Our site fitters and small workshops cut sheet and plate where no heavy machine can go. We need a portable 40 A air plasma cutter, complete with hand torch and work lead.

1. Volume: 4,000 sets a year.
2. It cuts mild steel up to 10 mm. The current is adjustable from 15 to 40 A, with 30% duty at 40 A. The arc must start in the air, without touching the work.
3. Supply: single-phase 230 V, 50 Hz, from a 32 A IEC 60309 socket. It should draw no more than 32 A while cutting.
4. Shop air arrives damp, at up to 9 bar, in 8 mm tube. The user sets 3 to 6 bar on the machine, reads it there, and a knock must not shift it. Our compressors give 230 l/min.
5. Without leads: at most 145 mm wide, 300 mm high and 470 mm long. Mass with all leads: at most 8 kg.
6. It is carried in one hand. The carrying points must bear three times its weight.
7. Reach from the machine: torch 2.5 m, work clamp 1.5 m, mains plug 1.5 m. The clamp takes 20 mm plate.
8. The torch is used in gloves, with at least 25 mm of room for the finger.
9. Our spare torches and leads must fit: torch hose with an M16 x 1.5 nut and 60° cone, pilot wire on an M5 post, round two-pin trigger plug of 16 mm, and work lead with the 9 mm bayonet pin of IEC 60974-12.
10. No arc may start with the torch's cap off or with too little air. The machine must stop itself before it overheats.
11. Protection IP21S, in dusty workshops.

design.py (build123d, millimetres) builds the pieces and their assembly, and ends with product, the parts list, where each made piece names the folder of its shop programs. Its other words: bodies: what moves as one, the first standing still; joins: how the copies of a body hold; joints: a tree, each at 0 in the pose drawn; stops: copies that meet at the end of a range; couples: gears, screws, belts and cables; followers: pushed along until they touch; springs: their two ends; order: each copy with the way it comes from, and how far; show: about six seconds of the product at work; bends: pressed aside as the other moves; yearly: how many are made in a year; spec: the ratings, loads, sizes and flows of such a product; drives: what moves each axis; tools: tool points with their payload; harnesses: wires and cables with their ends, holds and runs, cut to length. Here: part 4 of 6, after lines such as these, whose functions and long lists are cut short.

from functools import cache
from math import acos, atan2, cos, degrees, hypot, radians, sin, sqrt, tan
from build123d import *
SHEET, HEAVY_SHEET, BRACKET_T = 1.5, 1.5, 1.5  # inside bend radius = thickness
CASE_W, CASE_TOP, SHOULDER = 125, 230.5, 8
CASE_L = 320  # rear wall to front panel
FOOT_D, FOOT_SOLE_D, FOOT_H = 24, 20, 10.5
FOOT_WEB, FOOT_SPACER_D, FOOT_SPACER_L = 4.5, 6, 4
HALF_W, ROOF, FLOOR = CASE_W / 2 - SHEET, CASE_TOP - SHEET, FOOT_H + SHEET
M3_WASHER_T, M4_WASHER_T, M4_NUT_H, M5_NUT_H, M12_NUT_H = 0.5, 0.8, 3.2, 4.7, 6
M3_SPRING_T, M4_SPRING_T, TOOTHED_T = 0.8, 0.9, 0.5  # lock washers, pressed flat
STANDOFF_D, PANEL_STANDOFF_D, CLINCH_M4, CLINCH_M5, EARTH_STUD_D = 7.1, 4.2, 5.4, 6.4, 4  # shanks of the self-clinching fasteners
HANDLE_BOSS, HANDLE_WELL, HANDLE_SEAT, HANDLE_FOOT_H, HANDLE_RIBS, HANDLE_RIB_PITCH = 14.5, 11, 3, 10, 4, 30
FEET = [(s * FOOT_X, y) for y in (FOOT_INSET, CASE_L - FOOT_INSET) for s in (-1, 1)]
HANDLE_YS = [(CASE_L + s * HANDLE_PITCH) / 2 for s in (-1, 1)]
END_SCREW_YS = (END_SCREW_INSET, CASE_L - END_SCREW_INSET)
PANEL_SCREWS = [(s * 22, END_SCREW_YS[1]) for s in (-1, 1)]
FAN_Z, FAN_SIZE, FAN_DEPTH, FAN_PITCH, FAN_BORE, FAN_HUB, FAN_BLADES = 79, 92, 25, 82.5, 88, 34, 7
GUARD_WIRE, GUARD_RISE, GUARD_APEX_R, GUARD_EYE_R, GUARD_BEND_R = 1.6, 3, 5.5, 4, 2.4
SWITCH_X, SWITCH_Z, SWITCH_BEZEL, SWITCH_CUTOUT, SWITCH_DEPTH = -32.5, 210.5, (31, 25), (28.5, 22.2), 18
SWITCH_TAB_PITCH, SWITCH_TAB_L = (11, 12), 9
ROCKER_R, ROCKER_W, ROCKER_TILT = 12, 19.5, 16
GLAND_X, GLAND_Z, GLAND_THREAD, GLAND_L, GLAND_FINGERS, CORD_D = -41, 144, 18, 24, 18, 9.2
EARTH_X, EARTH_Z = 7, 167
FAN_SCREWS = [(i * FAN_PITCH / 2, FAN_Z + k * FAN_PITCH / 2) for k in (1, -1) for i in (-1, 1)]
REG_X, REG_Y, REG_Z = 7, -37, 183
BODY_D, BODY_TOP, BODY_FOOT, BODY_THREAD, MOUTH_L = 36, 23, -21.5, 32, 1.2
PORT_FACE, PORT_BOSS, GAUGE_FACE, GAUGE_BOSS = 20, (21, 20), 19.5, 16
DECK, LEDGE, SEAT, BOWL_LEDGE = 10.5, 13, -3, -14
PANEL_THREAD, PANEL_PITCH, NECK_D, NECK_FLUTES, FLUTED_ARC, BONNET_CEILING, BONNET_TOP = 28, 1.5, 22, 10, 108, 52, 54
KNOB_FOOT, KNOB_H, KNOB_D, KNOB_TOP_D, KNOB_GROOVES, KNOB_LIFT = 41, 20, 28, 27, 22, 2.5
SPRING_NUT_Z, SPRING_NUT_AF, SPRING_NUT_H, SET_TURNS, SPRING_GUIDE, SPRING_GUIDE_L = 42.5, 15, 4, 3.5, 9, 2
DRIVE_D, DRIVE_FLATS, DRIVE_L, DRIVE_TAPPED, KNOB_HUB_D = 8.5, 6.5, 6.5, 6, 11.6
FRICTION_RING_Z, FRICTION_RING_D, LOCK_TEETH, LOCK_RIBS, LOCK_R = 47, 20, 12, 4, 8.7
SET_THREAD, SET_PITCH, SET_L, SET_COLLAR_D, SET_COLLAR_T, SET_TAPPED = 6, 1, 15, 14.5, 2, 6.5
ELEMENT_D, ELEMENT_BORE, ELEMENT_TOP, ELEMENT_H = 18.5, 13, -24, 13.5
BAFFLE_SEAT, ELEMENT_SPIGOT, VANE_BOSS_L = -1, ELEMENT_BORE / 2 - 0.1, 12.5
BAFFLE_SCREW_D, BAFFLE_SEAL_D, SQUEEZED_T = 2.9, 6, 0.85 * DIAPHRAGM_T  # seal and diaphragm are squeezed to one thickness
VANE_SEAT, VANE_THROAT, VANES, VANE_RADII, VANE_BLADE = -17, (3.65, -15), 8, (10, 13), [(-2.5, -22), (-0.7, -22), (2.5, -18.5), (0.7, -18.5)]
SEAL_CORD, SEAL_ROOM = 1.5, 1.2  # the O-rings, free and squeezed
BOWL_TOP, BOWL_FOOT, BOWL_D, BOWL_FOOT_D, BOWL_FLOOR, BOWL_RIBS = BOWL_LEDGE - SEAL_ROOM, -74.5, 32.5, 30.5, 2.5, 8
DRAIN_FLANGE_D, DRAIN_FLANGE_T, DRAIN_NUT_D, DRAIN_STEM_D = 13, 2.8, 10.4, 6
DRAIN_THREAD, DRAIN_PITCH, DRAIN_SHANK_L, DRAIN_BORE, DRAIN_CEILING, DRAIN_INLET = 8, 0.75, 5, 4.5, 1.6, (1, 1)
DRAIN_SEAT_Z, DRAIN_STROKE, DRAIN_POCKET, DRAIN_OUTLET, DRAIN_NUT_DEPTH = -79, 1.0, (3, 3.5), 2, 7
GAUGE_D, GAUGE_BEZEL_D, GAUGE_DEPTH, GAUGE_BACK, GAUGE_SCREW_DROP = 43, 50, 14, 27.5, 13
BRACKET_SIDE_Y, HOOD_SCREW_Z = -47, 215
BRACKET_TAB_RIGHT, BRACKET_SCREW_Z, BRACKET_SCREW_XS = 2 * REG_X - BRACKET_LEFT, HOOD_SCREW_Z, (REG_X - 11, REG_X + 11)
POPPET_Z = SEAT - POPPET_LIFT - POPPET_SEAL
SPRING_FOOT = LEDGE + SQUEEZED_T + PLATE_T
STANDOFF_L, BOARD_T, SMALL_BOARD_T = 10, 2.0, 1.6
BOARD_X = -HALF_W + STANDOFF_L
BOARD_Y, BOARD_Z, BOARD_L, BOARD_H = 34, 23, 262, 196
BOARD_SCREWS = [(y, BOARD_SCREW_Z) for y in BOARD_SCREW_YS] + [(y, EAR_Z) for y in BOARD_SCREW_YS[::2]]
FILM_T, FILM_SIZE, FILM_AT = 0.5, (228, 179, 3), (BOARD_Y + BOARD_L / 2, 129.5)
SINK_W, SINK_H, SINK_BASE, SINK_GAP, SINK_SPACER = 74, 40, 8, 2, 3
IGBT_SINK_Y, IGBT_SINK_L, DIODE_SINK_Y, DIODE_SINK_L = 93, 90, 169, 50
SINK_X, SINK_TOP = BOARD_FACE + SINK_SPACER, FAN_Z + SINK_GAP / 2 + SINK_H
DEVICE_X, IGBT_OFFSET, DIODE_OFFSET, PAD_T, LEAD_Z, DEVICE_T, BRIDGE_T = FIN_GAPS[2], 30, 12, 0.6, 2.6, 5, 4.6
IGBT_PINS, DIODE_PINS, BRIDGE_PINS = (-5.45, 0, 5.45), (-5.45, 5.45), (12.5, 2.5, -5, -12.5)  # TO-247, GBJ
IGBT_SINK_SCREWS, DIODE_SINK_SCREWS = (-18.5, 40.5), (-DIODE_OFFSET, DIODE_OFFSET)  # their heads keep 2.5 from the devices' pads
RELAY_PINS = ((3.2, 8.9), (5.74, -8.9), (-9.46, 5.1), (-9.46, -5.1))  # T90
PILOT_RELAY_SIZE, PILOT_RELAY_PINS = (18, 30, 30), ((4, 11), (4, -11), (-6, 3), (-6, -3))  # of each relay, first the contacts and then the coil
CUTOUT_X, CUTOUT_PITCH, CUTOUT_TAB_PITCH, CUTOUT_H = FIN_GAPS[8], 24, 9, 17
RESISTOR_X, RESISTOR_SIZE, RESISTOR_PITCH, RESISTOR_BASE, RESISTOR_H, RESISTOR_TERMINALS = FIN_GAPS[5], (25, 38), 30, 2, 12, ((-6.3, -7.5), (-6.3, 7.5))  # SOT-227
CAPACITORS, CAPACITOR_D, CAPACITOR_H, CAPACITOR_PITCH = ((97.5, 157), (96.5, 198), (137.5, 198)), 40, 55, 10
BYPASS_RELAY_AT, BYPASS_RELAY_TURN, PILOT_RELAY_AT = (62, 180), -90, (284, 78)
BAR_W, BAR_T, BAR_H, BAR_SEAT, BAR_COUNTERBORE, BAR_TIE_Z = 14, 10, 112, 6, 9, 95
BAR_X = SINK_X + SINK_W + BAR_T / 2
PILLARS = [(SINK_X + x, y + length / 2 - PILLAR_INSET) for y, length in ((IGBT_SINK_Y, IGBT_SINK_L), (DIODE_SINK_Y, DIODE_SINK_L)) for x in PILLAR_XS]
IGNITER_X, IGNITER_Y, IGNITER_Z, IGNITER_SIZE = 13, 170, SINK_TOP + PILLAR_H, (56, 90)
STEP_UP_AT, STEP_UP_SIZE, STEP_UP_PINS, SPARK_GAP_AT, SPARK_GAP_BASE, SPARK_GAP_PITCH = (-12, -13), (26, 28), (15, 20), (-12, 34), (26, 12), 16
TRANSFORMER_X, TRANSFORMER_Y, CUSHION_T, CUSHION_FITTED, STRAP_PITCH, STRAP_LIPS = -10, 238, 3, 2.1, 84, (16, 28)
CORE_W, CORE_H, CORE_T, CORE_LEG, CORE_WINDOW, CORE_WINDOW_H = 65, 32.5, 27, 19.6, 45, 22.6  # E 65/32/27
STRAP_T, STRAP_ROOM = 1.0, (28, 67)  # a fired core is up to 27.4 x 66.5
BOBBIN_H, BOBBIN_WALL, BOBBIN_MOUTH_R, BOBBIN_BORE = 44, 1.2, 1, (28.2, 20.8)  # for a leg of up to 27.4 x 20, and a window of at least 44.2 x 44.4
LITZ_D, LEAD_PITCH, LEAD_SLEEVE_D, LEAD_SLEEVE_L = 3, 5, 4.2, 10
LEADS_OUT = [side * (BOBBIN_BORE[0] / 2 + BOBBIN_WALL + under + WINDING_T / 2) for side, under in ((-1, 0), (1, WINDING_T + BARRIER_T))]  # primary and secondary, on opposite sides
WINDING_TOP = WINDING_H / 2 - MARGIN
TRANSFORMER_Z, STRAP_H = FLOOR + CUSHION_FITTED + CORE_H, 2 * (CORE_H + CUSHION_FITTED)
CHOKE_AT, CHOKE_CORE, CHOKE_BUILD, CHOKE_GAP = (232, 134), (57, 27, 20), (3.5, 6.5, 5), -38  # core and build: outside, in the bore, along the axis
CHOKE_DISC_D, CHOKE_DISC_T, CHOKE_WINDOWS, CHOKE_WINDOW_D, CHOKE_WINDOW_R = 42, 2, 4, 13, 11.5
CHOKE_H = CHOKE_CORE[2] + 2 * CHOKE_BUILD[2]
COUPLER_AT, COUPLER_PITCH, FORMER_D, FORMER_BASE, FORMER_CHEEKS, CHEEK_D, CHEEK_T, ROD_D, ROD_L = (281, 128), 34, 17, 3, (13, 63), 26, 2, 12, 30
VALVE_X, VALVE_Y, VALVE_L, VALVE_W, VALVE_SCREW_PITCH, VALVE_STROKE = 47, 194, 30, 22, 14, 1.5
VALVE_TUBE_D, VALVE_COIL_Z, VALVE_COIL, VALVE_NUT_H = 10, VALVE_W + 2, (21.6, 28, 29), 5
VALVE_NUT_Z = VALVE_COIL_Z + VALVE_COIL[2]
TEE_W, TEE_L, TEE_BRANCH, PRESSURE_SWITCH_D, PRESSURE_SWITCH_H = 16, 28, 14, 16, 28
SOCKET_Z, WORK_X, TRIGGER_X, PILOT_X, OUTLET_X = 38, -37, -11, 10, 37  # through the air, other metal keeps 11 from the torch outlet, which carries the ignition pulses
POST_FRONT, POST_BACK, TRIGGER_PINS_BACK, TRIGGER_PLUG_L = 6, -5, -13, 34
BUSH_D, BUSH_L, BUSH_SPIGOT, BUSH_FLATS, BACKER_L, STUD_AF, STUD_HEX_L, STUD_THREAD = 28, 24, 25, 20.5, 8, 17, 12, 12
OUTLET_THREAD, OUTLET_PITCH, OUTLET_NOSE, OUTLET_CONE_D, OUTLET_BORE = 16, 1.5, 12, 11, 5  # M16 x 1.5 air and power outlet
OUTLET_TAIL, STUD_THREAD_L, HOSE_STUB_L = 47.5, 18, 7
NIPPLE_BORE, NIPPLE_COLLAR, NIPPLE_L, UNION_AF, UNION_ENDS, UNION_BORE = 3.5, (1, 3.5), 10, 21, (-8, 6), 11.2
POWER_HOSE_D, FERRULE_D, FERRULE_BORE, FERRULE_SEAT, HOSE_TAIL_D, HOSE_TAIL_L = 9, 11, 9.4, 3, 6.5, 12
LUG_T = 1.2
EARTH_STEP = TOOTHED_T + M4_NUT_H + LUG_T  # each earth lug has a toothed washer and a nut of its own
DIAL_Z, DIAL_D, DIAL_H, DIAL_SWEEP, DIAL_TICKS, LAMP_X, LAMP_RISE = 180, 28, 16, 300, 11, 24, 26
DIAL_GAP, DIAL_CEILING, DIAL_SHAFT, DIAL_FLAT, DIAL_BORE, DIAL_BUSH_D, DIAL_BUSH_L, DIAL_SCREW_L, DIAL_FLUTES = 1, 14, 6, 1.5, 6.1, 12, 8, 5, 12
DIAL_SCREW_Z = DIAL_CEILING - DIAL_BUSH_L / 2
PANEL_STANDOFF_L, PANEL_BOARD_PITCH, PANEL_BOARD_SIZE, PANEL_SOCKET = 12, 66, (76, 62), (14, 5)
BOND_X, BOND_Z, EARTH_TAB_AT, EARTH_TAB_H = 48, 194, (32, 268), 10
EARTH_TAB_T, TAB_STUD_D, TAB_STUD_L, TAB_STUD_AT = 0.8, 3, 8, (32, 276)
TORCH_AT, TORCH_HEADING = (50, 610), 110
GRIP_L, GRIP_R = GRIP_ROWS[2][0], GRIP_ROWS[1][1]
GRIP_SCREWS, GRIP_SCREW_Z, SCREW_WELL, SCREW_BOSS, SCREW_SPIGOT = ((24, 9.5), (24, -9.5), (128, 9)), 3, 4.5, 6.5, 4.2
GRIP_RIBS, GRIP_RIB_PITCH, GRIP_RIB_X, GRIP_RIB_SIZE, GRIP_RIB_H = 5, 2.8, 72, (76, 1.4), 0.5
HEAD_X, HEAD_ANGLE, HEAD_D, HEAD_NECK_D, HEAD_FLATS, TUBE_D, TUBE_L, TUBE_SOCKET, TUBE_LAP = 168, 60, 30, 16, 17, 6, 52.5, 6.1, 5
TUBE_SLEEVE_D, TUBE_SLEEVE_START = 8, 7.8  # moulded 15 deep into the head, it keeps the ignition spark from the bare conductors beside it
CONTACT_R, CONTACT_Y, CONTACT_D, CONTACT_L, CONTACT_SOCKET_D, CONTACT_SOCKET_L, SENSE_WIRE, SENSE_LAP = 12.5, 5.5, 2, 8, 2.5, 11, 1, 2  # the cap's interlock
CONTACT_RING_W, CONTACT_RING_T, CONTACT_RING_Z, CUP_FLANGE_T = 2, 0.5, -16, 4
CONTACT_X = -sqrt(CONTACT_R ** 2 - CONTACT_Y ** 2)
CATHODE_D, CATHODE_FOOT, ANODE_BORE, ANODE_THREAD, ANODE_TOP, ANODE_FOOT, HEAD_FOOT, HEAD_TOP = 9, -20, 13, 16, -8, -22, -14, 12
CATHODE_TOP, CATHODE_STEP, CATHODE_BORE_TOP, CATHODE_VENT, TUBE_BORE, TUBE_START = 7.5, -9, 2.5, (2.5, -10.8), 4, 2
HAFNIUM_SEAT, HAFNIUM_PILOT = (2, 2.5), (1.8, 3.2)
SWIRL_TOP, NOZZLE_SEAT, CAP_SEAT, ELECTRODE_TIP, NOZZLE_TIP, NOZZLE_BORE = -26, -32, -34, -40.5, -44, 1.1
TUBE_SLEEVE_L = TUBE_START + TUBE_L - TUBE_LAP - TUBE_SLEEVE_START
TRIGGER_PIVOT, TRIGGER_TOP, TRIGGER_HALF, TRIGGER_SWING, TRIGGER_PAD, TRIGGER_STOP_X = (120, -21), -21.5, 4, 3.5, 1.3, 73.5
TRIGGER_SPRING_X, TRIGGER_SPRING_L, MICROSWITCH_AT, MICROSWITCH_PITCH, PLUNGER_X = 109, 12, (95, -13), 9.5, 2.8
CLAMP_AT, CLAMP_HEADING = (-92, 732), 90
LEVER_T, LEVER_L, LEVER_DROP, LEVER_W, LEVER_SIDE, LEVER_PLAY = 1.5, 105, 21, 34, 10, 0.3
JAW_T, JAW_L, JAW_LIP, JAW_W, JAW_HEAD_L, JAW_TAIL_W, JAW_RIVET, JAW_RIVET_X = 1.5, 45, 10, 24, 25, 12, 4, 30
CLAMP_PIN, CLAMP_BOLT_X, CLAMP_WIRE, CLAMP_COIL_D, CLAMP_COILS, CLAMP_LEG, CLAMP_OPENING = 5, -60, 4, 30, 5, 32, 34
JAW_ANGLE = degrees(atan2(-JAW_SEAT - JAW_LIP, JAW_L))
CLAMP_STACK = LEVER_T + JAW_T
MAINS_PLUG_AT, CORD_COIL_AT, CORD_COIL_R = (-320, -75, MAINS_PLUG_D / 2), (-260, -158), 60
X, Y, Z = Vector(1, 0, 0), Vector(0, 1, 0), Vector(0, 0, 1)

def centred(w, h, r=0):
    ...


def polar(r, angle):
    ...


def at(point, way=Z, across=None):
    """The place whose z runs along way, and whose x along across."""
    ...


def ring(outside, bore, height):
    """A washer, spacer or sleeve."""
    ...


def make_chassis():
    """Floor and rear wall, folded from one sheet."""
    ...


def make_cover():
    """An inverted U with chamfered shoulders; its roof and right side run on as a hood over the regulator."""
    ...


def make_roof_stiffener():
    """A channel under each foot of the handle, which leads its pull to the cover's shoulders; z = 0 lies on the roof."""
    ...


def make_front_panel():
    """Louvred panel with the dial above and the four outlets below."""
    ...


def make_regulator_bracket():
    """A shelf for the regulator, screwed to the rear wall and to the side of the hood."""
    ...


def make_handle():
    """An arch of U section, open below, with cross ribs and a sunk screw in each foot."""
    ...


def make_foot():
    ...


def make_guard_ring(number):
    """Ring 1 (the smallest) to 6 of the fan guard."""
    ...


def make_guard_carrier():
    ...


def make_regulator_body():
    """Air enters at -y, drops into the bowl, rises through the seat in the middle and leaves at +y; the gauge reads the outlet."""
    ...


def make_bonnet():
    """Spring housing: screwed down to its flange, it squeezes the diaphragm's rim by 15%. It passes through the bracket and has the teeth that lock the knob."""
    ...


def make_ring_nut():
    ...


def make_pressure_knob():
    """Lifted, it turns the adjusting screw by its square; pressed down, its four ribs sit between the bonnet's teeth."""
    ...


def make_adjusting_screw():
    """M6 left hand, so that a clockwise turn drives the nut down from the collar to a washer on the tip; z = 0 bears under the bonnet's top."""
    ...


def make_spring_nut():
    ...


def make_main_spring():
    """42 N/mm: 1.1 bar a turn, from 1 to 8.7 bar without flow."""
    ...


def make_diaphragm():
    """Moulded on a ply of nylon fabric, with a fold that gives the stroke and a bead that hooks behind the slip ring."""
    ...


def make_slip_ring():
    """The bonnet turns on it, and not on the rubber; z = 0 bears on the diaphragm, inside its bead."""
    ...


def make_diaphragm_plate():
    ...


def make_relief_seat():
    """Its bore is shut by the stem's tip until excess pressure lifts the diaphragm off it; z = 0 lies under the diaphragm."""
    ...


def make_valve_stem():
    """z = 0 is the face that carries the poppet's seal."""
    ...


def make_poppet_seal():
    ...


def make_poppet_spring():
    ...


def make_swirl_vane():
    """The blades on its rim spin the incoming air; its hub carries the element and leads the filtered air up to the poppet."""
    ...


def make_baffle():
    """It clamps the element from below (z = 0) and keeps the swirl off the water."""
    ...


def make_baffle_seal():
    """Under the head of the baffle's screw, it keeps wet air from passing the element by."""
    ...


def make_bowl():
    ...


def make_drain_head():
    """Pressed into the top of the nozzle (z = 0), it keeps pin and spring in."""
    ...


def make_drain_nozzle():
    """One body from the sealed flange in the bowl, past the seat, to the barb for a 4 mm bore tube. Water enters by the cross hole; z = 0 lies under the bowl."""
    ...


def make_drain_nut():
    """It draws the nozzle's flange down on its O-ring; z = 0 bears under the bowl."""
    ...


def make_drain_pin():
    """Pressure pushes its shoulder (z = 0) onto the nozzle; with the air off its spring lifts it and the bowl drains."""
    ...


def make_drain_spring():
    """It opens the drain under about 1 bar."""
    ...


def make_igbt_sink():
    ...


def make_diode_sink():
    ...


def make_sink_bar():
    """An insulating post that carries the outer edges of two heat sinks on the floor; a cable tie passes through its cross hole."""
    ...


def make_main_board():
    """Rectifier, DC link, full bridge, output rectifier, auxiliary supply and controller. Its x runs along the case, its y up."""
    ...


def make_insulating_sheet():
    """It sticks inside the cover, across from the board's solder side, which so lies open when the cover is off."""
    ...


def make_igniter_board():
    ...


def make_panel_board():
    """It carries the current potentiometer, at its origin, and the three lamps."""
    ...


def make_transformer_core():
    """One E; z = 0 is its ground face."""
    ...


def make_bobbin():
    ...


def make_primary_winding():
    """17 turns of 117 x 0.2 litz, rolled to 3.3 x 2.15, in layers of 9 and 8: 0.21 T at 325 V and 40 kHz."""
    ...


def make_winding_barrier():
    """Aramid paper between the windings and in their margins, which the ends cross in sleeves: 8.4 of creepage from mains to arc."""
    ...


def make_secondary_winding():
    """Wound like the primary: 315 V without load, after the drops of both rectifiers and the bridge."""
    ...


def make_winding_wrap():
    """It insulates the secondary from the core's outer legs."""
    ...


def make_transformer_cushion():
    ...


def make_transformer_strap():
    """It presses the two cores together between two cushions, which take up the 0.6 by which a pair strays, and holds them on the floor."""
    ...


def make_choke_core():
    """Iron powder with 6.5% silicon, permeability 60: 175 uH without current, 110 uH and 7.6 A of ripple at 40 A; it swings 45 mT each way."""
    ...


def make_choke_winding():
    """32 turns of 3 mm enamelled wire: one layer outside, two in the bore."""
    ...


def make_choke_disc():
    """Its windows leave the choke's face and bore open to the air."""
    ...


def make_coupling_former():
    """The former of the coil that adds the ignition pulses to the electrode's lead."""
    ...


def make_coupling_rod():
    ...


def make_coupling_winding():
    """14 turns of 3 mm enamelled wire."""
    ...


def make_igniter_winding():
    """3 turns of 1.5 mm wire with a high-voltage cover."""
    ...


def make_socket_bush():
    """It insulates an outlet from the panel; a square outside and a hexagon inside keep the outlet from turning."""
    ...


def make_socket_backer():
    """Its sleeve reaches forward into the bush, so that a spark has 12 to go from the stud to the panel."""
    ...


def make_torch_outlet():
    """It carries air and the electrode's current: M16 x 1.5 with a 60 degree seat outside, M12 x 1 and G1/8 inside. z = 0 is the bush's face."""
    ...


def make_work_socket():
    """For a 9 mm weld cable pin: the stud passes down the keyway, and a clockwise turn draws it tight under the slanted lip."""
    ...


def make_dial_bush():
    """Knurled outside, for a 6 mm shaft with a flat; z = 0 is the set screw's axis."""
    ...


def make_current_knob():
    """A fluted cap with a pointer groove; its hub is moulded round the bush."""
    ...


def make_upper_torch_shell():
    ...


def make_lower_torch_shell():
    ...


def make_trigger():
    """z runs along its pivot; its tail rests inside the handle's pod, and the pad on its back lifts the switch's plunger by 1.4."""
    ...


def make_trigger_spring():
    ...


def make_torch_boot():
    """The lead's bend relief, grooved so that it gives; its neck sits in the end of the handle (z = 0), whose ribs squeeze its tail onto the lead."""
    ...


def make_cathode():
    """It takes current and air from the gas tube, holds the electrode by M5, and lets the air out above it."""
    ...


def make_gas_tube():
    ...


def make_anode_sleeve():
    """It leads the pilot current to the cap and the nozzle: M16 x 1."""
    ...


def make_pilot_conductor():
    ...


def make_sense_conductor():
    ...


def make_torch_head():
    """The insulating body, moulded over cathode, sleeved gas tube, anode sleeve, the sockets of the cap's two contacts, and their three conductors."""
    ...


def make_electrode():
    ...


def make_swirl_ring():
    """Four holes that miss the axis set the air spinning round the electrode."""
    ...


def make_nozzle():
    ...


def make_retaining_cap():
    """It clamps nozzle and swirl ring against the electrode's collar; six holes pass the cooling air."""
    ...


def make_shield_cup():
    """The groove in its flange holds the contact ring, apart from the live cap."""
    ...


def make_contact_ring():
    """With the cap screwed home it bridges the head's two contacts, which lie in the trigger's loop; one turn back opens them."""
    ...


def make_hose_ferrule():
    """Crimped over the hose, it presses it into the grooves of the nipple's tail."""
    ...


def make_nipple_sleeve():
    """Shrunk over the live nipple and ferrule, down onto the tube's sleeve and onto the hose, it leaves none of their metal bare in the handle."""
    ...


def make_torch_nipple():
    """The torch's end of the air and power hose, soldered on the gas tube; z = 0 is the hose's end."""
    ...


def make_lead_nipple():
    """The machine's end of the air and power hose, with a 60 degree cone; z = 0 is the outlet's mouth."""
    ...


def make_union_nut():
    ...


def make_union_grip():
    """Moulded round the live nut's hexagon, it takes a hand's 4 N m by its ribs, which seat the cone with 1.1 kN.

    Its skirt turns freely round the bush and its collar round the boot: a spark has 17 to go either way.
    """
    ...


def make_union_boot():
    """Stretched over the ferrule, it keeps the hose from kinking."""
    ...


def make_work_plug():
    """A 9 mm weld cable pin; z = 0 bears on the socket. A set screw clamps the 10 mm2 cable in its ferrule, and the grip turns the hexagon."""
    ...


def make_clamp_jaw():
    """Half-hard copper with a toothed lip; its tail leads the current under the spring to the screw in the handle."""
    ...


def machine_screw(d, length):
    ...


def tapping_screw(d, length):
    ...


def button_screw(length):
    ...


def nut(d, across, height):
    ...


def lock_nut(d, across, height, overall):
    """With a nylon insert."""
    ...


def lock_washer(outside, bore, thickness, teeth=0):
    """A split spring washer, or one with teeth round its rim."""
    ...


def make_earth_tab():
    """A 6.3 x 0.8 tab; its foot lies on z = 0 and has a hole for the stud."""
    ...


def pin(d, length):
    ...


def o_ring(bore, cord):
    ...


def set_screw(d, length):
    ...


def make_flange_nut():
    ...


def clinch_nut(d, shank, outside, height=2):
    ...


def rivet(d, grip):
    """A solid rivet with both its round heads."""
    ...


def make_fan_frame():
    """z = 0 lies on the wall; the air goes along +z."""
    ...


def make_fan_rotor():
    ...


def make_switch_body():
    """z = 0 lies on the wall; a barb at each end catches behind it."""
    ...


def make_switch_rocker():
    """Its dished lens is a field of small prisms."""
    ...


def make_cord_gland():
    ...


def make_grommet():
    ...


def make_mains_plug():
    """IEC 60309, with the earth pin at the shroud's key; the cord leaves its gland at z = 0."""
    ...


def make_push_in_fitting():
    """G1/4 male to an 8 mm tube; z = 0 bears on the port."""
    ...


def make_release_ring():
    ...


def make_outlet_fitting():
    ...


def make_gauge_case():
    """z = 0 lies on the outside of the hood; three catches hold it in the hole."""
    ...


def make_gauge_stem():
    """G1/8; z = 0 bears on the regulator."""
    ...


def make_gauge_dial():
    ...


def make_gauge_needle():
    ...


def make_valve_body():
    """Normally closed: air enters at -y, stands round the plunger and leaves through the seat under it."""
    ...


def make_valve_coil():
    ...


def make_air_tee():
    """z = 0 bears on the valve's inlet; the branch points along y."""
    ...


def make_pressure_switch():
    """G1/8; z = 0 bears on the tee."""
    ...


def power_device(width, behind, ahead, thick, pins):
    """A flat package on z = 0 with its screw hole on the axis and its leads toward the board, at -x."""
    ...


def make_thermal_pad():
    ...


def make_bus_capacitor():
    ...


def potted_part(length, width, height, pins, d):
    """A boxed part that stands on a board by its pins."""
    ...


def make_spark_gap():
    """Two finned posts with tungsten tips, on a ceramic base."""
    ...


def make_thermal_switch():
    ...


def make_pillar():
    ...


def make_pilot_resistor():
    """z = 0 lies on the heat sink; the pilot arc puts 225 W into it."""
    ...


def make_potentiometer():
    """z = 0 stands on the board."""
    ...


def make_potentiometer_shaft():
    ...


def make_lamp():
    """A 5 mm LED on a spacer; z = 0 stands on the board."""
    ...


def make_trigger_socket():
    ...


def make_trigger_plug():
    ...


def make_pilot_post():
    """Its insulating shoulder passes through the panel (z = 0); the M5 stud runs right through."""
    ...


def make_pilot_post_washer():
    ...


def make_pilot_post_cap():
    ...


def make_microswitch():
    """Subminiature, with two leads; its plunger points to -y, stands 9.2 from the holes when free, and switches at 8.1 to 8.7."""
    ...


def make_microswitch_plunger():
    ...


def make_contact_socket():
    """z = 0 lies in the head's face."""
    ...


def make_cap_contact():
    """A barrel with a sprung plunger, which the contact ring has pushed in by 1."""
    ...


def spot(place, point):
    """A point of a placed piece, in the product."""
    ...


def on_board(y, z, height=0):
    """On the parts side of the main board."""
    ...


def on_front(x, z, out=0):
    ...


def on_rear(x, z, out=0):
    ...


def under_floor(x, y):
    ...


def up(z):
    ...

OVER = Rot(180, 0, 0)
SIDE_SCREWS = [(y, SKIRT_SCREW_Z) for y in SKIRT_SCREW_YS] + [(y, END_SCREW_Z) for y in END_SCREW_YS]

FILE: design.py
BAR_SCREWS = [(BAR_X, y) for y in (IGBT_SINK_Y, DIODE_SINK_Y)]
STRAP_SCREWS = [(TRANSFORMER_X, TRANSFORMER_Y + s * STRAP_PITCH / 2) for s in (-1, 1)]
VALVE_SCREWS = [(VALVE_X + s * VALVE_SCREW_PITCH / 2, VALVE_Y) for s in (-1, 1)]
COUPLER_SCREWS = [(COUPLER_AT[0], COUPLER_AT[1] + s * COUPLER_PITCH / 2) for s in (-1, 1)]
SINK_SCREW_ZS = [FAN_Z + s * (SINK_TOP - FAN_Z - SINK_BASE / 2) for s in (1, -1)]
LAMPS = [(s * LAMP_X, DIAL_Z + LAMP_RISE) for s in (1, -1, 0)]
PANEL_STANDOFFS = [(s * PANEL_BOARD_PITCH / 2, DIAL_Z) for s in (-1, 1)]
IGBT_SINKS, DIODE_SINKS = ([Pos(SINK_X, y, SINK_TOP), Pos(SINK_X, y, 2 * FAN_Z - SINK_TOP) * OVER] for y in (IGBT_SINK_Y, DIODE_SINK_Y))
SINK_SCREWS = [tuple(spot(sink, (0, y, -SINK_BASE / 2))[1:]) for sinks, ys in ((IGBT_SINKS, IGBT_SINK_SCREWS), (DIODE_SINKS, DIODE_SINK_SCREWS)) for sink in sinks for y in ys]
IGBTS = [sink * Pos(DEVICE_X, s * IGBT_OFFSET, PAD_T) for sink in IGBT_SINKS for s in (-1, 1)]
DIODES = [sink * Pos(DEVICE_X, s * DIODE_OFFSET, PAD_T) for sink in DIODE_SINKS for s in (-1, 1)]
BRIDGES = [sink * Pos(DEVICE_X, 0, 0) for sink in IGBT_SINKS]
DEVICE_SEATS = [place * up(DEVICE_T) for place in IGBTS + DIODES] + [place * up(BRIDGE_T) for place in BRIDGES]
BAR_SEATS = [at((SINK_X + SINK_W + BAR_SEAT, y, z), X) for _, y in BAR_SCREWS for z in SINK_SCREW_ZS]
BYPASS_RELAY, PILOT_RELAY = on_board(*BYPASS_RELAY_AT) * Rot(0, 0, BYPASS_RELAY_TURN), on_board(*PILOT_RELAY_AT)
CUTOUTS = [sink * Pos(CUTOUT_X, 0, 0) for sink in (IGBT_SINKS[0], DIODE_SINKS[1])]
RESISTOR = DIODE_SINKS[1] * Pos(RESISTOR_X, 0, 0)
RESISTOR_SEATS = [RESISTOR * Pos(0, s * RESISTOR_PITCH / 2, RESISTOR_BASE) for s in (-1, 1)]
LUG_SEATS = [RESISTOR * Pos(x, y, RESISTOR_H) for x, y in RESISTOR_TERMINALS]
REGULATOR = Pos(REG_X, REG_Y, REG_Z)
GAUGE = at((CASE_W / 2, REG_Y, REG_Z), X)
SWITCH = on_rear(SWITCH_X, SWITCH_Z)
SWITCH_TABS = [(x, y, -SWITCH_DEPTH - SWITCH_TAB_L) for x, y in centred(*SWITCH_TAB_PITCH)]
FAN = at((0, SHEET, FAN_Z), Y)
VALVE = Pos(VALVE_X, VALVE_Y, FLOOR)
TEE, VALVE_OUTLET = (at((VALVE_X, VALVE_Y + s * VALVE_L / 2, FLOOR + VALVE_W / 2), s * Y) for s in (-1, 1))
PRESSURE_SWITCH = TEE * at((0, TEE_BRANCH, TEE_L / 2), Y)
FITTINGS = [at((REG_X, REG_Y + s * PORT_FACE, REG_Z), s * Y) for s in (-1, 1)] + [TEE * up(TEE_L), VALVE_OUTLET]
TRANSFORMER = Pos(TRANSFORMER_X, TRANSFORMER_Y, TRANSFORMER_Z)
BOBBIN = TRANSFORMER * up(BOBBIN_H / 2 - CORE_WINDOW_H)  # it stands on the lower core
CHOKE, COUPLER = on_board(*CHOKE_AT, CHOKE_DISC_T + CHOKE_H / 2), on_board(*COUPLER_AT)
IGNITER = Pos(IGNITER_X, IGNITER_Y, IGNITER_Z + SMALL_BOARD_T)
DIAL = on_front(0, DIAL_Z, -PANEL_STANDOFF_L)
OUTLET, WORK = on_front(OUTLET_X, SOCKET_Z, BUSH_L), on_front(WORK_X, SOCKET_Z, BUSH_L)
PILOT, TRIGGER_SOCKET = on_front(PILOT_X, SOCKET_Z), on_front(TRIGGER_X, SOCKET_Z)
EARTH_STUDS = [at((EARTH_X, 0, EARTH_Z), Y), at((BOND_X, CASE_L, BOND_Z), -Y)]
EARTH_TAB = at((*EARTH_TAB_AT, ROOF), -Z)
TORCH = Pos(*TORCH_AT, GRIP_R + GRIP_RIB_H) * Rot(0, 0, TORCH_HEADING)
HEAD = TORCH * at((HEAD_X, 0, 0), polar(1, 180 - HEAD_ANGLE), Vector(*polar(1, 90 - HEAD_ANGLE)))
TUBE_WAY = Vector(-sin(radians(HEAD_ANGLE)), 0, cos(radians(HEAD_ANGLE)))  # from the head toward the handle, as the head sees it
CONTACTS = [HEAD * Pos(CONTACT_X, s * CONTACT_Y, HEAD_FOOT) for s in (-1, 1)]
TORCH_NIPPLE = TORCH * at((HEAD_X - TUBE_START - TUBE_L - FERRULE_SEAT, 0, 0), -X)
CLAMP = Pos(*CLAMP_AT, LEVER_W / 2 + 0.6 * CLAMP_PIN) * Rot(0, 0, CLAMP_HEADING)
OUTER_LEVER, INNER_LEVER = CLAMP * Rot(0, 0, JAW_ANGLE), CLAMP * OVER * Rot(0, 0, JAW_ANGLE)
CLAMP_BOLTS, JAW_RIVETS = ([lever * at((x, -LEVER_DROP, 0), Y) for lever in (OUTER_LEVER, INNER_LEVER)] for x in (CLAMP_BOLT_X, JAW_RIVET_X))

if __name__ == "__main__":
    m3x6, m3x10, m3x12 = (machine_screw(3, length) for length in (6, 10, 12))
    m4x6, m4x10, m4x12, m4x16, m4x45 = (machine_screw(4, length) for length in (6, 10, 12, 16, 45))
    m5x10, m5x14 = (machine_screw(5, length) for length in (10, 14))
    m4_nut, m5_nut, m12_nut, m4_washer = nut(4, 7, M4_NUT_H), nut(5, 8, M5_NUT_H), nut(12, 18, M12_NUT_H), ring(9, 4.3, M4_WASHER_T)
    m3_spring_washer, m4_spring_washer, toothed_washer = lock_washer(6.2, 3.1, M3_SPRING_T), lock_washer(7.6, 4.1, M4_SPRING_T), lock_washer(8, 4.3, TOOTHED_T, 11)
    m3_lock_nut, foot_spacer = lock_nut(3, 5.5, 2.4, 4), ring(FOOT_SPACER_D, 4.2, FOOT_SPACER_L)
    m4_clinch_nut, m5_clinch_nut, stiffener = clinch_nut(4, CLINCH_M4, 7.9), clinch_nut(5, CLINCH_M5, 8.7), make_roof_stiffener()
    case_screw, fan_screw, shell_screw, earth_stud = button_screw(6), tapping_screw(5.5, 19), tapping_screw(2.2, 8), pin(EARTH_STUD_D, 16)
    board_standoff, panel_standoff, sink_spacer, pillar = ring(STANDOFF_D, 4, STANDOFF_L), ring(PANEL_STANDOFF_D, 3, PANEL_STANDOFF_L), ring(8, 4.3, SINK_SPACER), make_pillar()
    foot, carrier, fitting, release_ring, lamp = make_foot(), make_guard_carrier(), make_push_in_fitting(), make_release_ring(), make_lamp()
    igbt_sink, diode_sink, sink_bar, thermal_pad = make_igbt_sink(), make_diode_sink(), make_sink_bar(), make_thermal_pad()
    igbt, diode, bridge = *(power_device(15.9, 14.8, 6.2, DEVICE_T, pins) for pins in (IGBT_PINS, DIODE_PINS)), power_device(30, 11, 9, BRIDGE_T, BRIDGE_PINS)
    capacitor, thermal_switch, lead_sleeve = make_bus_capacitor(), make_thermal_switch(), ring(LEAD_SLEEVE_D, LITZ_D, LEAD_SLEEVE_L)
    step_up = potted_part(*STEP_UP_SIZE, 24, centred(*STEP_UP_PINS), 0.9)
    core, cushion, choke_disc, coupling_rod = make_transformer_core(), make_transformer_cushion(), make_choke_disc(), make_coupling_rod()
    bush, backer, ferrule = make_socket_bush(), make_socket_backer(), make_hose_ferrule()
    sense_conductor, contact_socket, cap_contact = make_sense_conductor(), make_contact_socket(), make_cap_contact()
    jaw, jaw_rivet, m5_lock_nut = make_clamp_jaw(), rivet(JAW_RIVET, CLAMP_STACK), lock_nut(5, 8, M5_NUT_H, 6.2)

    assembly = Compound(children=[
        Location() * make_chassis(),  # Chassis-1
        Location() * make_cover(),  # Cover-1
        Location() * make_front_panel(),  # Front panel-1
        Location() * make_regulator_bracket(),  # Regulator bracket-1
        *[at((s * CASE_W / 2, y, z), s * X) * case_screw for s in (-1, 1) for y, z in SIDE_SCREWS],  # Cover screw
        *[Pos(0, y, CASE_TOP) * case_screw for y in END_SCREW_YS],  # Cover screw
        *[at((s * (HALF_W - SHEET), y, z), -s * X) * m4_clinch_nut for s in (-1, 1) for y, z in SIDE_SCREWS],  # Cover nut
        *[at((0, y, ROOF - SHEET), -Z) * m4_clinch_nut for y in END_SCREW_YS],  # Cover nut
        at((CASE_W / 2, BRACKET_SIDE_Y, HOOD_SCREW_Z), X) * button_screw(10),  # Hood screw-1
        at((HALF_W - BRACKET_T, BRACKET_SIDE_Y, HOOD_SCREW_Z), -X) * make_flange_nut(),  # Hood nut-1
        *[at((x, SHEET, BRACKET_SCREW_Z), Y) * toothed_washer for x in BRACKET_SCREW_XS],  # Bracket washer
        *[at((x, SHEET + TOOTHED_T, BRACKET_SCREW_Z), Y) * m4x6 for x in BRACKET_SCREW_XS],  # Bracket screw
        *[on_rear(x, BRACKET_SCREW_Z, BRACKET_T) * m4_clinch_nut for x in BRACKET_SCREW_XS],  # Bracket nut
        *[under_floor(x, y) * m4x6 for x, y in PANEL_SCREWS + STRAP_SCREWS + VALVE_SCREWS],  # Floor screw
        *[under_floor(x, y) * m4x10 for x, y in BAR_SCREWS],  # Bar foot screw
        *[Pos(x, y, FLOOR + SHEET) * m4_clinch_nut for x, y in PANEL_SCREWS],  # Panel nut
        *[Pos(x, y, FLOOR + STRAP_T) * m4_clinch_nut for x, y in STRAP_SCREWS],  # Strap nut
        Pos(0, CASE_L / 2, CASE_TOP) * make_handle(),  # Handle-1
        *[at((0, y, ROOF), -Z) * stiffener for y in HANDLE_YS],  # Roof stiffener
        *[at((0, y, ROOF - HEAVY_SHEET), -Z) * m5_clinch_nut for y in HANDLE_YS],  # Handle nut
        *[Pos(0, y, CASE_TOP + HANDLE_SEAT) * m5x10 for y in HANDLE_YS],  # Handle screw
        *[Pos(x, y, 0) * foot for x, y in FEET],  # Foot
        *[under_floor(x, y) * foot_spacer for x, y in FEET],  # Foot spacer
        *[at((x, y, FOOT_H - FOOT_SPACER_L), -Z) * m4_washer for x, y in FEET],  # Foot washer
        *[at((x, y, FOOT_H - FOOT_SPACER_L - M4_WASHER_T), -Z) * m4x10 for x, y in FEET],  # Foot screw
        *[Pos(x, y, FLOOR) * m4_clinch_nut for x, y in FEET],  # Foot nut

        FAN * make_fan_frame(),  # Fan frame-1
        FAN * make_fan_rotor(),  # Fan rotor-1
        on_rear(0, FAN_Z, GUARD_RISE - GUARD_WIRE / 2) * make_guard_ring(1),  # Guard ring A-1
        on_rear(0, FAN_Z, GUARD_RISE - GUARD_WIRE / 2) * make_guard_ring(2),  # Guard ring B-1
        on_rear(0, FAN_Z, GUARD_RISE - GUARD_WIRE / 2) * make_guard_ring(3),  # Guard ring C-1
        on_rear(0, FAN_Z, GUARD_RISE - GUARD_WIRE / 2) * make_guard_ring(4),  # Guard ring D-1
        on_rear(0, FAN_Z, GUARD_RISE - GUARD_WIRE / 2) * make_guard_ring(5),  # Guard ring E-1
        on_rear(0, FAN_Z, GUARD_RISE - GUARD_WIRE / 2) * make_guard_ring(6),  # Guard ring F-1
        *[on_rear(0, FAN_Z, GUARD_WIRE / 2) * Rot(0, 0, a) * carrier for a in (0, 180)],  # Guard carrier
        *[on_rear(x, z, GUARD_WIRE) * fan_screw for x, z in FAN_SCREWS],  # Fan screw
        SWITCH * make_switch_body(),  # Mains switch-1
        SWITCH * Rot(0, -ROCKER_TILT, 0) * make_switch_rocker(),  # Mains rocker-1
        on_rear(GLAND_X, GLAND_Z) * make_cord_gland(),  # Cord gland-1
        at((GLAND_X, SHEET, GLAND_Z), Y, Z) * nut(GLAND_THREAD, 24, 5),  # Gland nut-1
        at(MAINS_PLUG_AT, Y) * make_mains_plug(),  # Mains plug-1
        at((REG_X, 0, REG_Z), Y) * make_grommet(),  # Hose grommet-1
        *[place * earth_stud for place in EARTH_STUDS],  # Earth stud
        *[place * up(SHEET + k * EARTH_STEP) * toothed_washer for place in EARTH_STUDS for k in range(3)],  # Earth washer
        *[place * up(SHEET + TOOTHED_T + k * EARTH_STEP) * m4_nut for place in EARTH_STUDS for k in range(3)],  # Earth nut
        EARTH_TAB * make_earth_tab(),  # Earth tab-1
        at((*TAB_STUD_AT, CASE_TOP), -Z) * pin(TAB_STUD_D, TAB_STUD_L),  # Tab stud-1
        at((*TAB_STUD_AT, ROOF - EARTH_TAB_T), -Z) * m3_lock_nut,  # Tab nut-1

        REGULATOR * make_regulator_body(),  # Regulator body-1
        REGULATOR * make_bonnet(),  # Bonnet-1
        REGULATOR * up(BODY_TOP + BRACKET_T) * make_ring_nut(),  # Ring nut-1
        REGULATOR * up(KNOB_FOOT) * make_pressure_knob(),  # Pressure knob-1
        REGULATOR * up(FRICTION_RING_Z) * o_ring(FRICTION_RING_D, SEAL_CORD),  # Knob friction ring-1
        REGULATOR * up(BONNET_CEILING + DRIVE_L) * button_screw(5),  # Knob screw-1
        REGULATOR * up(BONNET_CEILING) * make_adjusting_screw(),  # Adjusting screw-1
        REGULATOR * up(SPRING_NUT_Z) * make_spring_nut(),  # Spring nut-1
        REGULATOR * up(BONNET_CEILING - SET_L) * OVER * ring(7, 3.2, M3_WASHER_T),  # Stop washer-1
        REGULATOR * up(BONNET_CEILING - SET_L - M3_WASHER_T) * OVER * m3x6,  # Stop screw-1
        REGULATOR * up(SPRING_FOOT) * make_main_spring(),  # Main spring-1
        REGULATOR * up(LEDGE + SQUEEZED_T) * make_diaphragm_plate(),  # Diaphragm plate-1
        REGULATOR * up(LEDGE) * make_diaphragm(),  # Diaphragm-1
        REGULATOR * up(LEDGE + SQUEEZED_T) * make_slip_ring(),  # Slip ring-1
        REGULATOR * up(LEDGE) * make_relief_seat(),  # Relief seat-1
        REGULATOR * up(POPPET_Z) * make_valve_stem(),  # Valve stem-1
        REGULATOR * up(POPPET_Z) * make_poppet_seal(),  # Poppet seal-1
        REGULATOR * up(VANE_SEAT) * make_poppet_spring(),  # Poppet spring-1
        REGULATOR * make_swirl_vane(),  # Swirl vane-1
        REGULATOR * up(ELEMENT_TOP - ELEMENT_H) * ring(ELEMENT_D, ELEMENT_BORE, ELEMENT_H),  # Filter element-1
        REGULATOR * up(ELEMENT_TOP - ELEMENT_H) * make_baffle(),  # Baffle-1
        REGULATOR * up(ELEMENT_TOP - ELEMENT_H + BAFFLE_SEAT) * OVER * make_baffle_seal(),  # Baffle seal-1
        REGULATOR * up(ELEMENT_TOP - ELEMENT_H + BAFFLE_SEAT - SQUEEZED_T) * OVER * tapping_screw(BAFFLE_SCREW_D, 19),  # Baffle screw-1
        REGULATOR * make_bowl(),  # Bowl-1
        REGULATOR * up((BOWL_TOP + BOWL_LEDGE) / 2) * o_ring(29, SEAL_CORD),  # Bowl seal-1
        REGULATOR * up(BOWL_FOOT + BOWL_FLOOR + DRAIN_FLANGE_T) * make_drain_head(),  # Drain head-1
        REGULATOR * up(BOWL_FOOT + BOWL_FLOOR - SEAL_ROOM / 2) * o_ring(DRAIN_THREAD, SEAL_CORD),  # Drain seal-1
        REGULATOR * up(BOWL_FOOT) * make_drain_nozzle(),  # Drain nozzle-1
        REGULATOR * up(BOWL_FOOT) * Rot(0, 0, -60) * make_drain_nut(),  # Drain nut-1
        REGULATOR * up(DRAIN_SEAT_Z + DRAIN_STROKE) * make_drain_pin(),  # Drain pin-1
        REGULATOR * up(DRAIN_SEAT_Z - DRAIN_POCKET[1]) * make_drain_spring(),  # Drain spring-1
        *[place * fitting for place in FITTINGS],  # Air fitting
        *[place * release_ring for place in FITTINGS],  # Release ring
        GAUGE * make_gauge_case(),  # Gauge case-1
        REGULATOR * at((GAUGE_FACE, 0, 0), X) * make_gauge_stem(),  # Gauge stem-1
        GAUGE * up(-4) * make_gauge_dial(),  # Gauge dial-1
        GAUGE * Rot(0, 0, 225) * make_gauge_needle(),  # Gauge needle-1
        GAUGE * up(0.6) * pin(GAUGE_D - 3, 1.2),  # Gauge window-1
        VALVE * make_valve_body(),  # Solenoid valve-1
        VALVE * up(VALVE_COIL_Z) * make_valve_coil(),  # Solenoid coil-1
        VALVE * up(VALVE_NUT_Z) * nut(VALVE_TUBE_D, 14, VALVE_NUT_H),  # Solenoid nut-1
        VALVE * up(VALVE_W - 2.5) * pin(8, 20),  # Solenoid plunger-1
        TEE * make_air_tee(),  # Air tee-1
        PRESSURE_SWITCH * make_pressure_switch(),  # Pressure switch-1

        at((BOARD_X, BOARD_Y, BOARD_Z), X) * make_main_board(),  # Main board-1
        at((-HALF_W, *FILM_AT), X) * make_insulating_sheet(),  # Insulating sheet-1
        *[at((-HALF_W, y, z), X) * board_standoff for y, z in BOARD_SCREWS],  # Board standoff
        *[on_board(y, z) * m4_spring_washer for y, z in BOARD_SCREWS],  # Board washer
        *[on_board(y, z, M4_SPRING_T) * m4x10 for y, z in BOARD_SCREWS],  # Board screw
        *[place * igbt_sink for place in IGBT_SINKS],  # IGBT sink
        *[place * diode_sink for place in DIODE_SINKS],  # Diode sink
        *[on_board(y, z) * sink_spacer for y, z in SINK_SCREWS],  # Sink spacer
        *[at((BOARD_X, y, z), -X) * m4_spring_washer for y, z in SINK_SCREWS],  # Sink washer
        *[at((BOARD_X - M4_SPRING_T, y, z), -X) * m4x12 for y, z in SINK_SCREWS],  # Sink screw
        *[Pos(x, y, FLOOR) * sink_bar for x, y in BAR_SCREWS],  # Sink bar
        *[place * m4_spring_washer for place in BAR_SEATS],  # Bar washer
        *[place * up(M4_SPRING_T) * m4x16 for place in BAR_SEATS],  # Bar screw
        *[place * igbt for place in IGBTS],  # IGBT
        *[place * diode for place in DIODES],  # Output diode
        *[place * bridge for place in BRIDGES],  # Bridge rectifier
        *[place * up(-PAD_T) * thermal_pad for place in IGBTS + DIODES],  # Thermal pad
        *[place * m3_spring_washer for place in DEVICE_SEATS],  # Device washer
        *[place * up(M3_SPRING_T) * m3x12 for place in DEVICE_SEATS],  # Device screw
        *[place * thermal_switch for place in CUTOUTS],  # Thermal switch
        *[place * Pos(0, s * CUTOUT_PITCH / 2, 0.6) * m3x6 for place in CUTOUTS for s in (-1, 1)],  # Thermal switch screw
        *[on_board(y, z) * capacitor for y, z in CAPACITORS],  # Bus capacitor
        BYPASS_RELAY * potted_part(32, 27.5, 20, RELAY_PINS, 1.0),  # Relay-1
        PILOT_RELAY * potted_part(*PILOT_RELAY_SIZE, PILOT_RELAY_PINS, 1.0),  # Pilot relay-1
        CHOKE * make_choke_core(),  # Choke core-1
        CHOKE * make_choke_winding(),  # Choke winding-1
        *[on_board(*CHOKE_AT, z) * choke_disc for z in (0, CHOKE_DISC_T + CHOKE_H)],  # Choke disc
        on_board(*CHOKE_AT, CHOKE_DISC_T) * ring(8, 4.3, CHOKE_H),  # Choke spacer-1
        at((BOARD_X, *CHOKE_AT), -X) * m4x45,  # Choke screw-1
        on_board(*CHOKE_AT, 2 * CHOKE_DISC_T + CHOKE_H) * lock_nut(4, 7, M4_NUT_H, 5),  # Choke nut-1
        COUPLER * make_coupling_former(),  # Coupling former-1

        *[COUPLER * up(FORMER_BASE + ROD_L * k) * coupling_rod for k in range(2)],  # Coupling rod
        COUPLER * up(FORMER_CHEEKS[0] + CHEEK_T) * make_coupling_winding(),  # Coupling winding-1
        COUPLER * up(FORMER_BASE) * make_igniter_winding(),  # Igniter winding-1
        *[at((BOARD_X, y, z), -X) * m3x10 for y, z in COUPLER_SCREWS],  # Former screw
        *[on_board(y, z, FORMER_BASE) * m3_lock_nut for y, z in COUPLER_SCREWS],  # Former nut
        *[TRANSFORMER * turn * core for turn in (OVER, Location())],  # Transformer core
        BOBBIN * make_bobbin(),  # Bobbin-1
        BOBBIN * make_primary_winding(),  # Primary winding-1
        BOBBIN * make_winding_barrier(),  # Winding barrier-1
        BOBBIN * make_secondary_winding(),  # Secondary winding-1
        BOBBIN * make_winding_wrap(),  # Winding wrap-1
        *[BOBBIN * Pos(x, s * LEAD_PITCH / 2, WINDING_TOP) * lead_sleeve for x in LEADS_OUT for s in (-1, 1)],  # Winding sleeve
        *[TRANSFORMER * up(z) * cushion for z in (-CORE_H - CUSHION_T, CORE_H)],  # Transformer cushion
        Pos(TRANSFORMER_X, TRANSFORMER_Y, FLOOR) * make_transformer_strap(),  # Transformer strap-1
        *[Pos(x, y, SINK_TOP) * pillar for x, y in PILLARS],  # Pillar
        IGNITER * up(-SMALL_BOARD_T) * make_igniter_board(),  # Igniter board-1
        *[Pos(x, y, IGNITER_Z + SMALL_BOARD_T) * m3x6 for x, y in PILLARS],  # Igniter screw
        IGNITER * Pos(*STEP_UP_AT) * step_up,  # Ignition transformer-1
        IGNITER * Pos(*SPARK_GAP_AT) * make_spark_gap(),  # Spark gap-1
        RESISTOR * make_pilot_resistor(),  # Pilot resistor-1
        *[place * m4_spring_washer for place in RESISTOR_SEATS],  # Resistor washer
        *[place * up(M4_SPRING_T) * m4x10 for place in RESISTOR_SEATS],  # Resistor screw
        *[place * up(LUG_T) * m4_spring_washer for place in LUG_SEATS],  # Terminal washer
        *[place * up(LUG_T + M4_SPRING_T) * m4x6 for place in LUG_SEATS],  # Terminal screw

        *[on_front(x, SOCKET_Z) * bush for x in (OUTLET_X, WORK_X)],  # Socket bush
        *[on_front(x, SOCKET_Z, -SHEET) * OVER * backer for x in (OUTLET_X, WORK_X)],  # Socket backer
        *[on_front(x, SOCKET_Z, -SHEET - BACKER_L - z) * OVER * m12_nut for x in (OUTLET_X, WORK_X) for z in (0, M12_NUT_H + LUG_T)],  # Socket nut
        OUTLET * make_torch_outlet(),  # Torch outlet-1
        OUTLET * up(-OUTLET_TAIL) * OVER * make_outlet_fitting(),  # Outlet fitting-1
        WORK * make_work_socket(),  # Work socket-1
        TRIGGER_SOCKET * make_trigger_socket(),  # Trigger socket-1
        TRIGGER_SOCKET * up(-SHEET) * OVER * nut(16, 19, 3),  # Trigger socket nut-1
        PILOT * make_pilot_post(),  # Pilot post-1
        PILOT * make_pilot_post_washer(),  # Pilot post washer-1
        PILOT * up(POST_FRONT + LUG_T) * make_pilot_post_cap(),  # Pilot post cap-1
        *[PILOT * up(POST_BACK - z) * OVER * m5_nut for z in (0, M5_NUT_H + LUG_T)],  # Pilot post nut
        DIAL * up(-SMALL_BOARD_T) * make_panel_board(),  # Panel board-1
        *[at((x, CASE_L, z), -Y) * panel_standoff for x, z in PANEL_STANDOFFS],  # Panel standoff
        *[at((x, CASE_L - PANEL_STANDOFF_L - SMALL_BOARD_T, z), -Y) * m3x6 for x, z in PANEL_STANDOFFS],  # Panel board screw
        DIAL * make_potentiometer(),  # Potentiometer-1
        DIAL * make_potentiometer_shaft(),  # Potentiometer shaft-1
        on_front(0, DIAL_Z, DIAL_GAP) * make_current_knob(),  # Current knob-1
        on_front(0, DIAL_Z, DIAL_GAP + DIAL_SCREW_Z) * make_dial_bush(),  # Dial bush-1
        on_front(0, DIAL_Z, DIAL_GAP) * at((0, -DIAL_FLAT - DIAL_SCREW_L, DIAL_SCREW_Z), -Y) * set_screw(3, DIAL_SCREW_L),  # Dial screw-1
        on_front(*LAMPS[0], -PANEL_STANDOFF_L) * lamp,  # Power lamp-1
        on_front(*LAMPS[1], -PANEL_STANDOFF_L) * lamp,  # Overheat lamp-1
        on_front(*LAMPS[2], -PANEL_STANDOFF_L) * lamp,  # Low air lamp-1

        OUTLET * up(OUTLET_NOSE) * make_lead_nipple(),  # Lead nipple-1
        HEAD * at(TUBE_WAY * TUBE_SLEEVE_START, TUBE_WAY) * ring(TUBE_SLEEVE_D, TUBE_D, TUBE_SLEEVE_L),  # Tube sleeve-1
        TORCH_NIPPLE * make_torch_nipple(),  # Torch nipple-1
        *[place * up(-FERRULE_SEAT) * ferrule for place in (OUTLET * up(OUTLET_NOSE + NIPPLE_L), TORCH_NIPPLE)],  # Hose ferrule
        TORCH_NIPPLE * up(-FERRULE_SEAT - TUBE_LAP) * make_nipple_sleeve(),  # Nipple sleeve-1
        OUTLET * up(OUTLET_NOSE) * make_union_nut(),  # Union nut-1
        OUTLET * up(OUTLET_NOSE) * make_union_grip(),  # Union grip-1
        OUTLET * up(OUTLET_NOSE + NIPPLE_L - FERRULE_SEAT) * make_union_boot(),  # Union boot-1
        TRIGGER_SOCKET * make_trigger_plug(),  # Trigger plug-1
        TORCH * make_lower_torch_shell(),  # Lower torch shell-1
        TORCH * make_upper_torch_shell(),  # Upper torch shell-1
        *[TORCH * Pos(x, y, GRIP_SCREW_Z) * shell_screw for x, y in GRIP_SCREWS],  # Shell screw
        TORCH * at((0, 0, 0), -X) * make_torch_boot(),  # Torch boot-1
        TORCH * Pos(*TRIGGER_PIVOT) * make_trigger(),  # Trigger-1
        TORCH * at((TRIGGER_SPRING_X, TRIGGER_TOP, 0), Y) * make_trigger_spring(),  # Trigger spring-1
        TORCH * Pos(*MICROSWITCH_AT) * make_microswitch(),  # Microswitch-1
        TORCH * at((MICROSWITCH_AT[0] + PLUNGER_X, TRIGGER_TOP + TRIGGER_PAD, 0), Y) * make_microswitch_plunger(),  # Microswitch plunger-1
        HEAD * make_torch_head(),  # Torch head-1
        HEAD * make_cathode(),  # Cathode-1
        HEAD * at(TUBE_WAY * TUBE_START, TUBE_WAY) * make_gas_tube(),  # Gas tube-1
        HEAD * up(ANODE_FOOT) * make_anode_sleeve(),  # Anode sleeve-1
        HEAD * make_pilot_conductor(),  # Pilot conductor-1
        *[HEAD * Pos(0, s * CONTACT_Y) * sense_conductor for s in (-1, 1)],  # Sense conductor
        *[place * contact_socket for place in CONTACTS],  # Contact socket
        *[place * cap_contact for place in CONTACTS],  # Cap contact
        HEAD * make_electrode(),  # Electrode-1
        HEAD * up(ELECTRODE_TIP) * pin(HAFNIUM_SEAT[0] + 0.03, HAFNIUM_SEAT[1]),  # Hafnium insert-1
        HEAD * make_swirl_ring(),  # Swirl ring-1
        HEAD * make_nozzle(),  # Nozzle-1
        HEAD * make_retaining_cap(),  # Retaining cap-1
        HEAD * make_shield_cup(),  # Shield cup-1
        HEAD * up(CONTACT_RING_Z) * make_contact_ring(),  # Contact ring-1

        WORK * make_work_plug(),  # Work plug-1
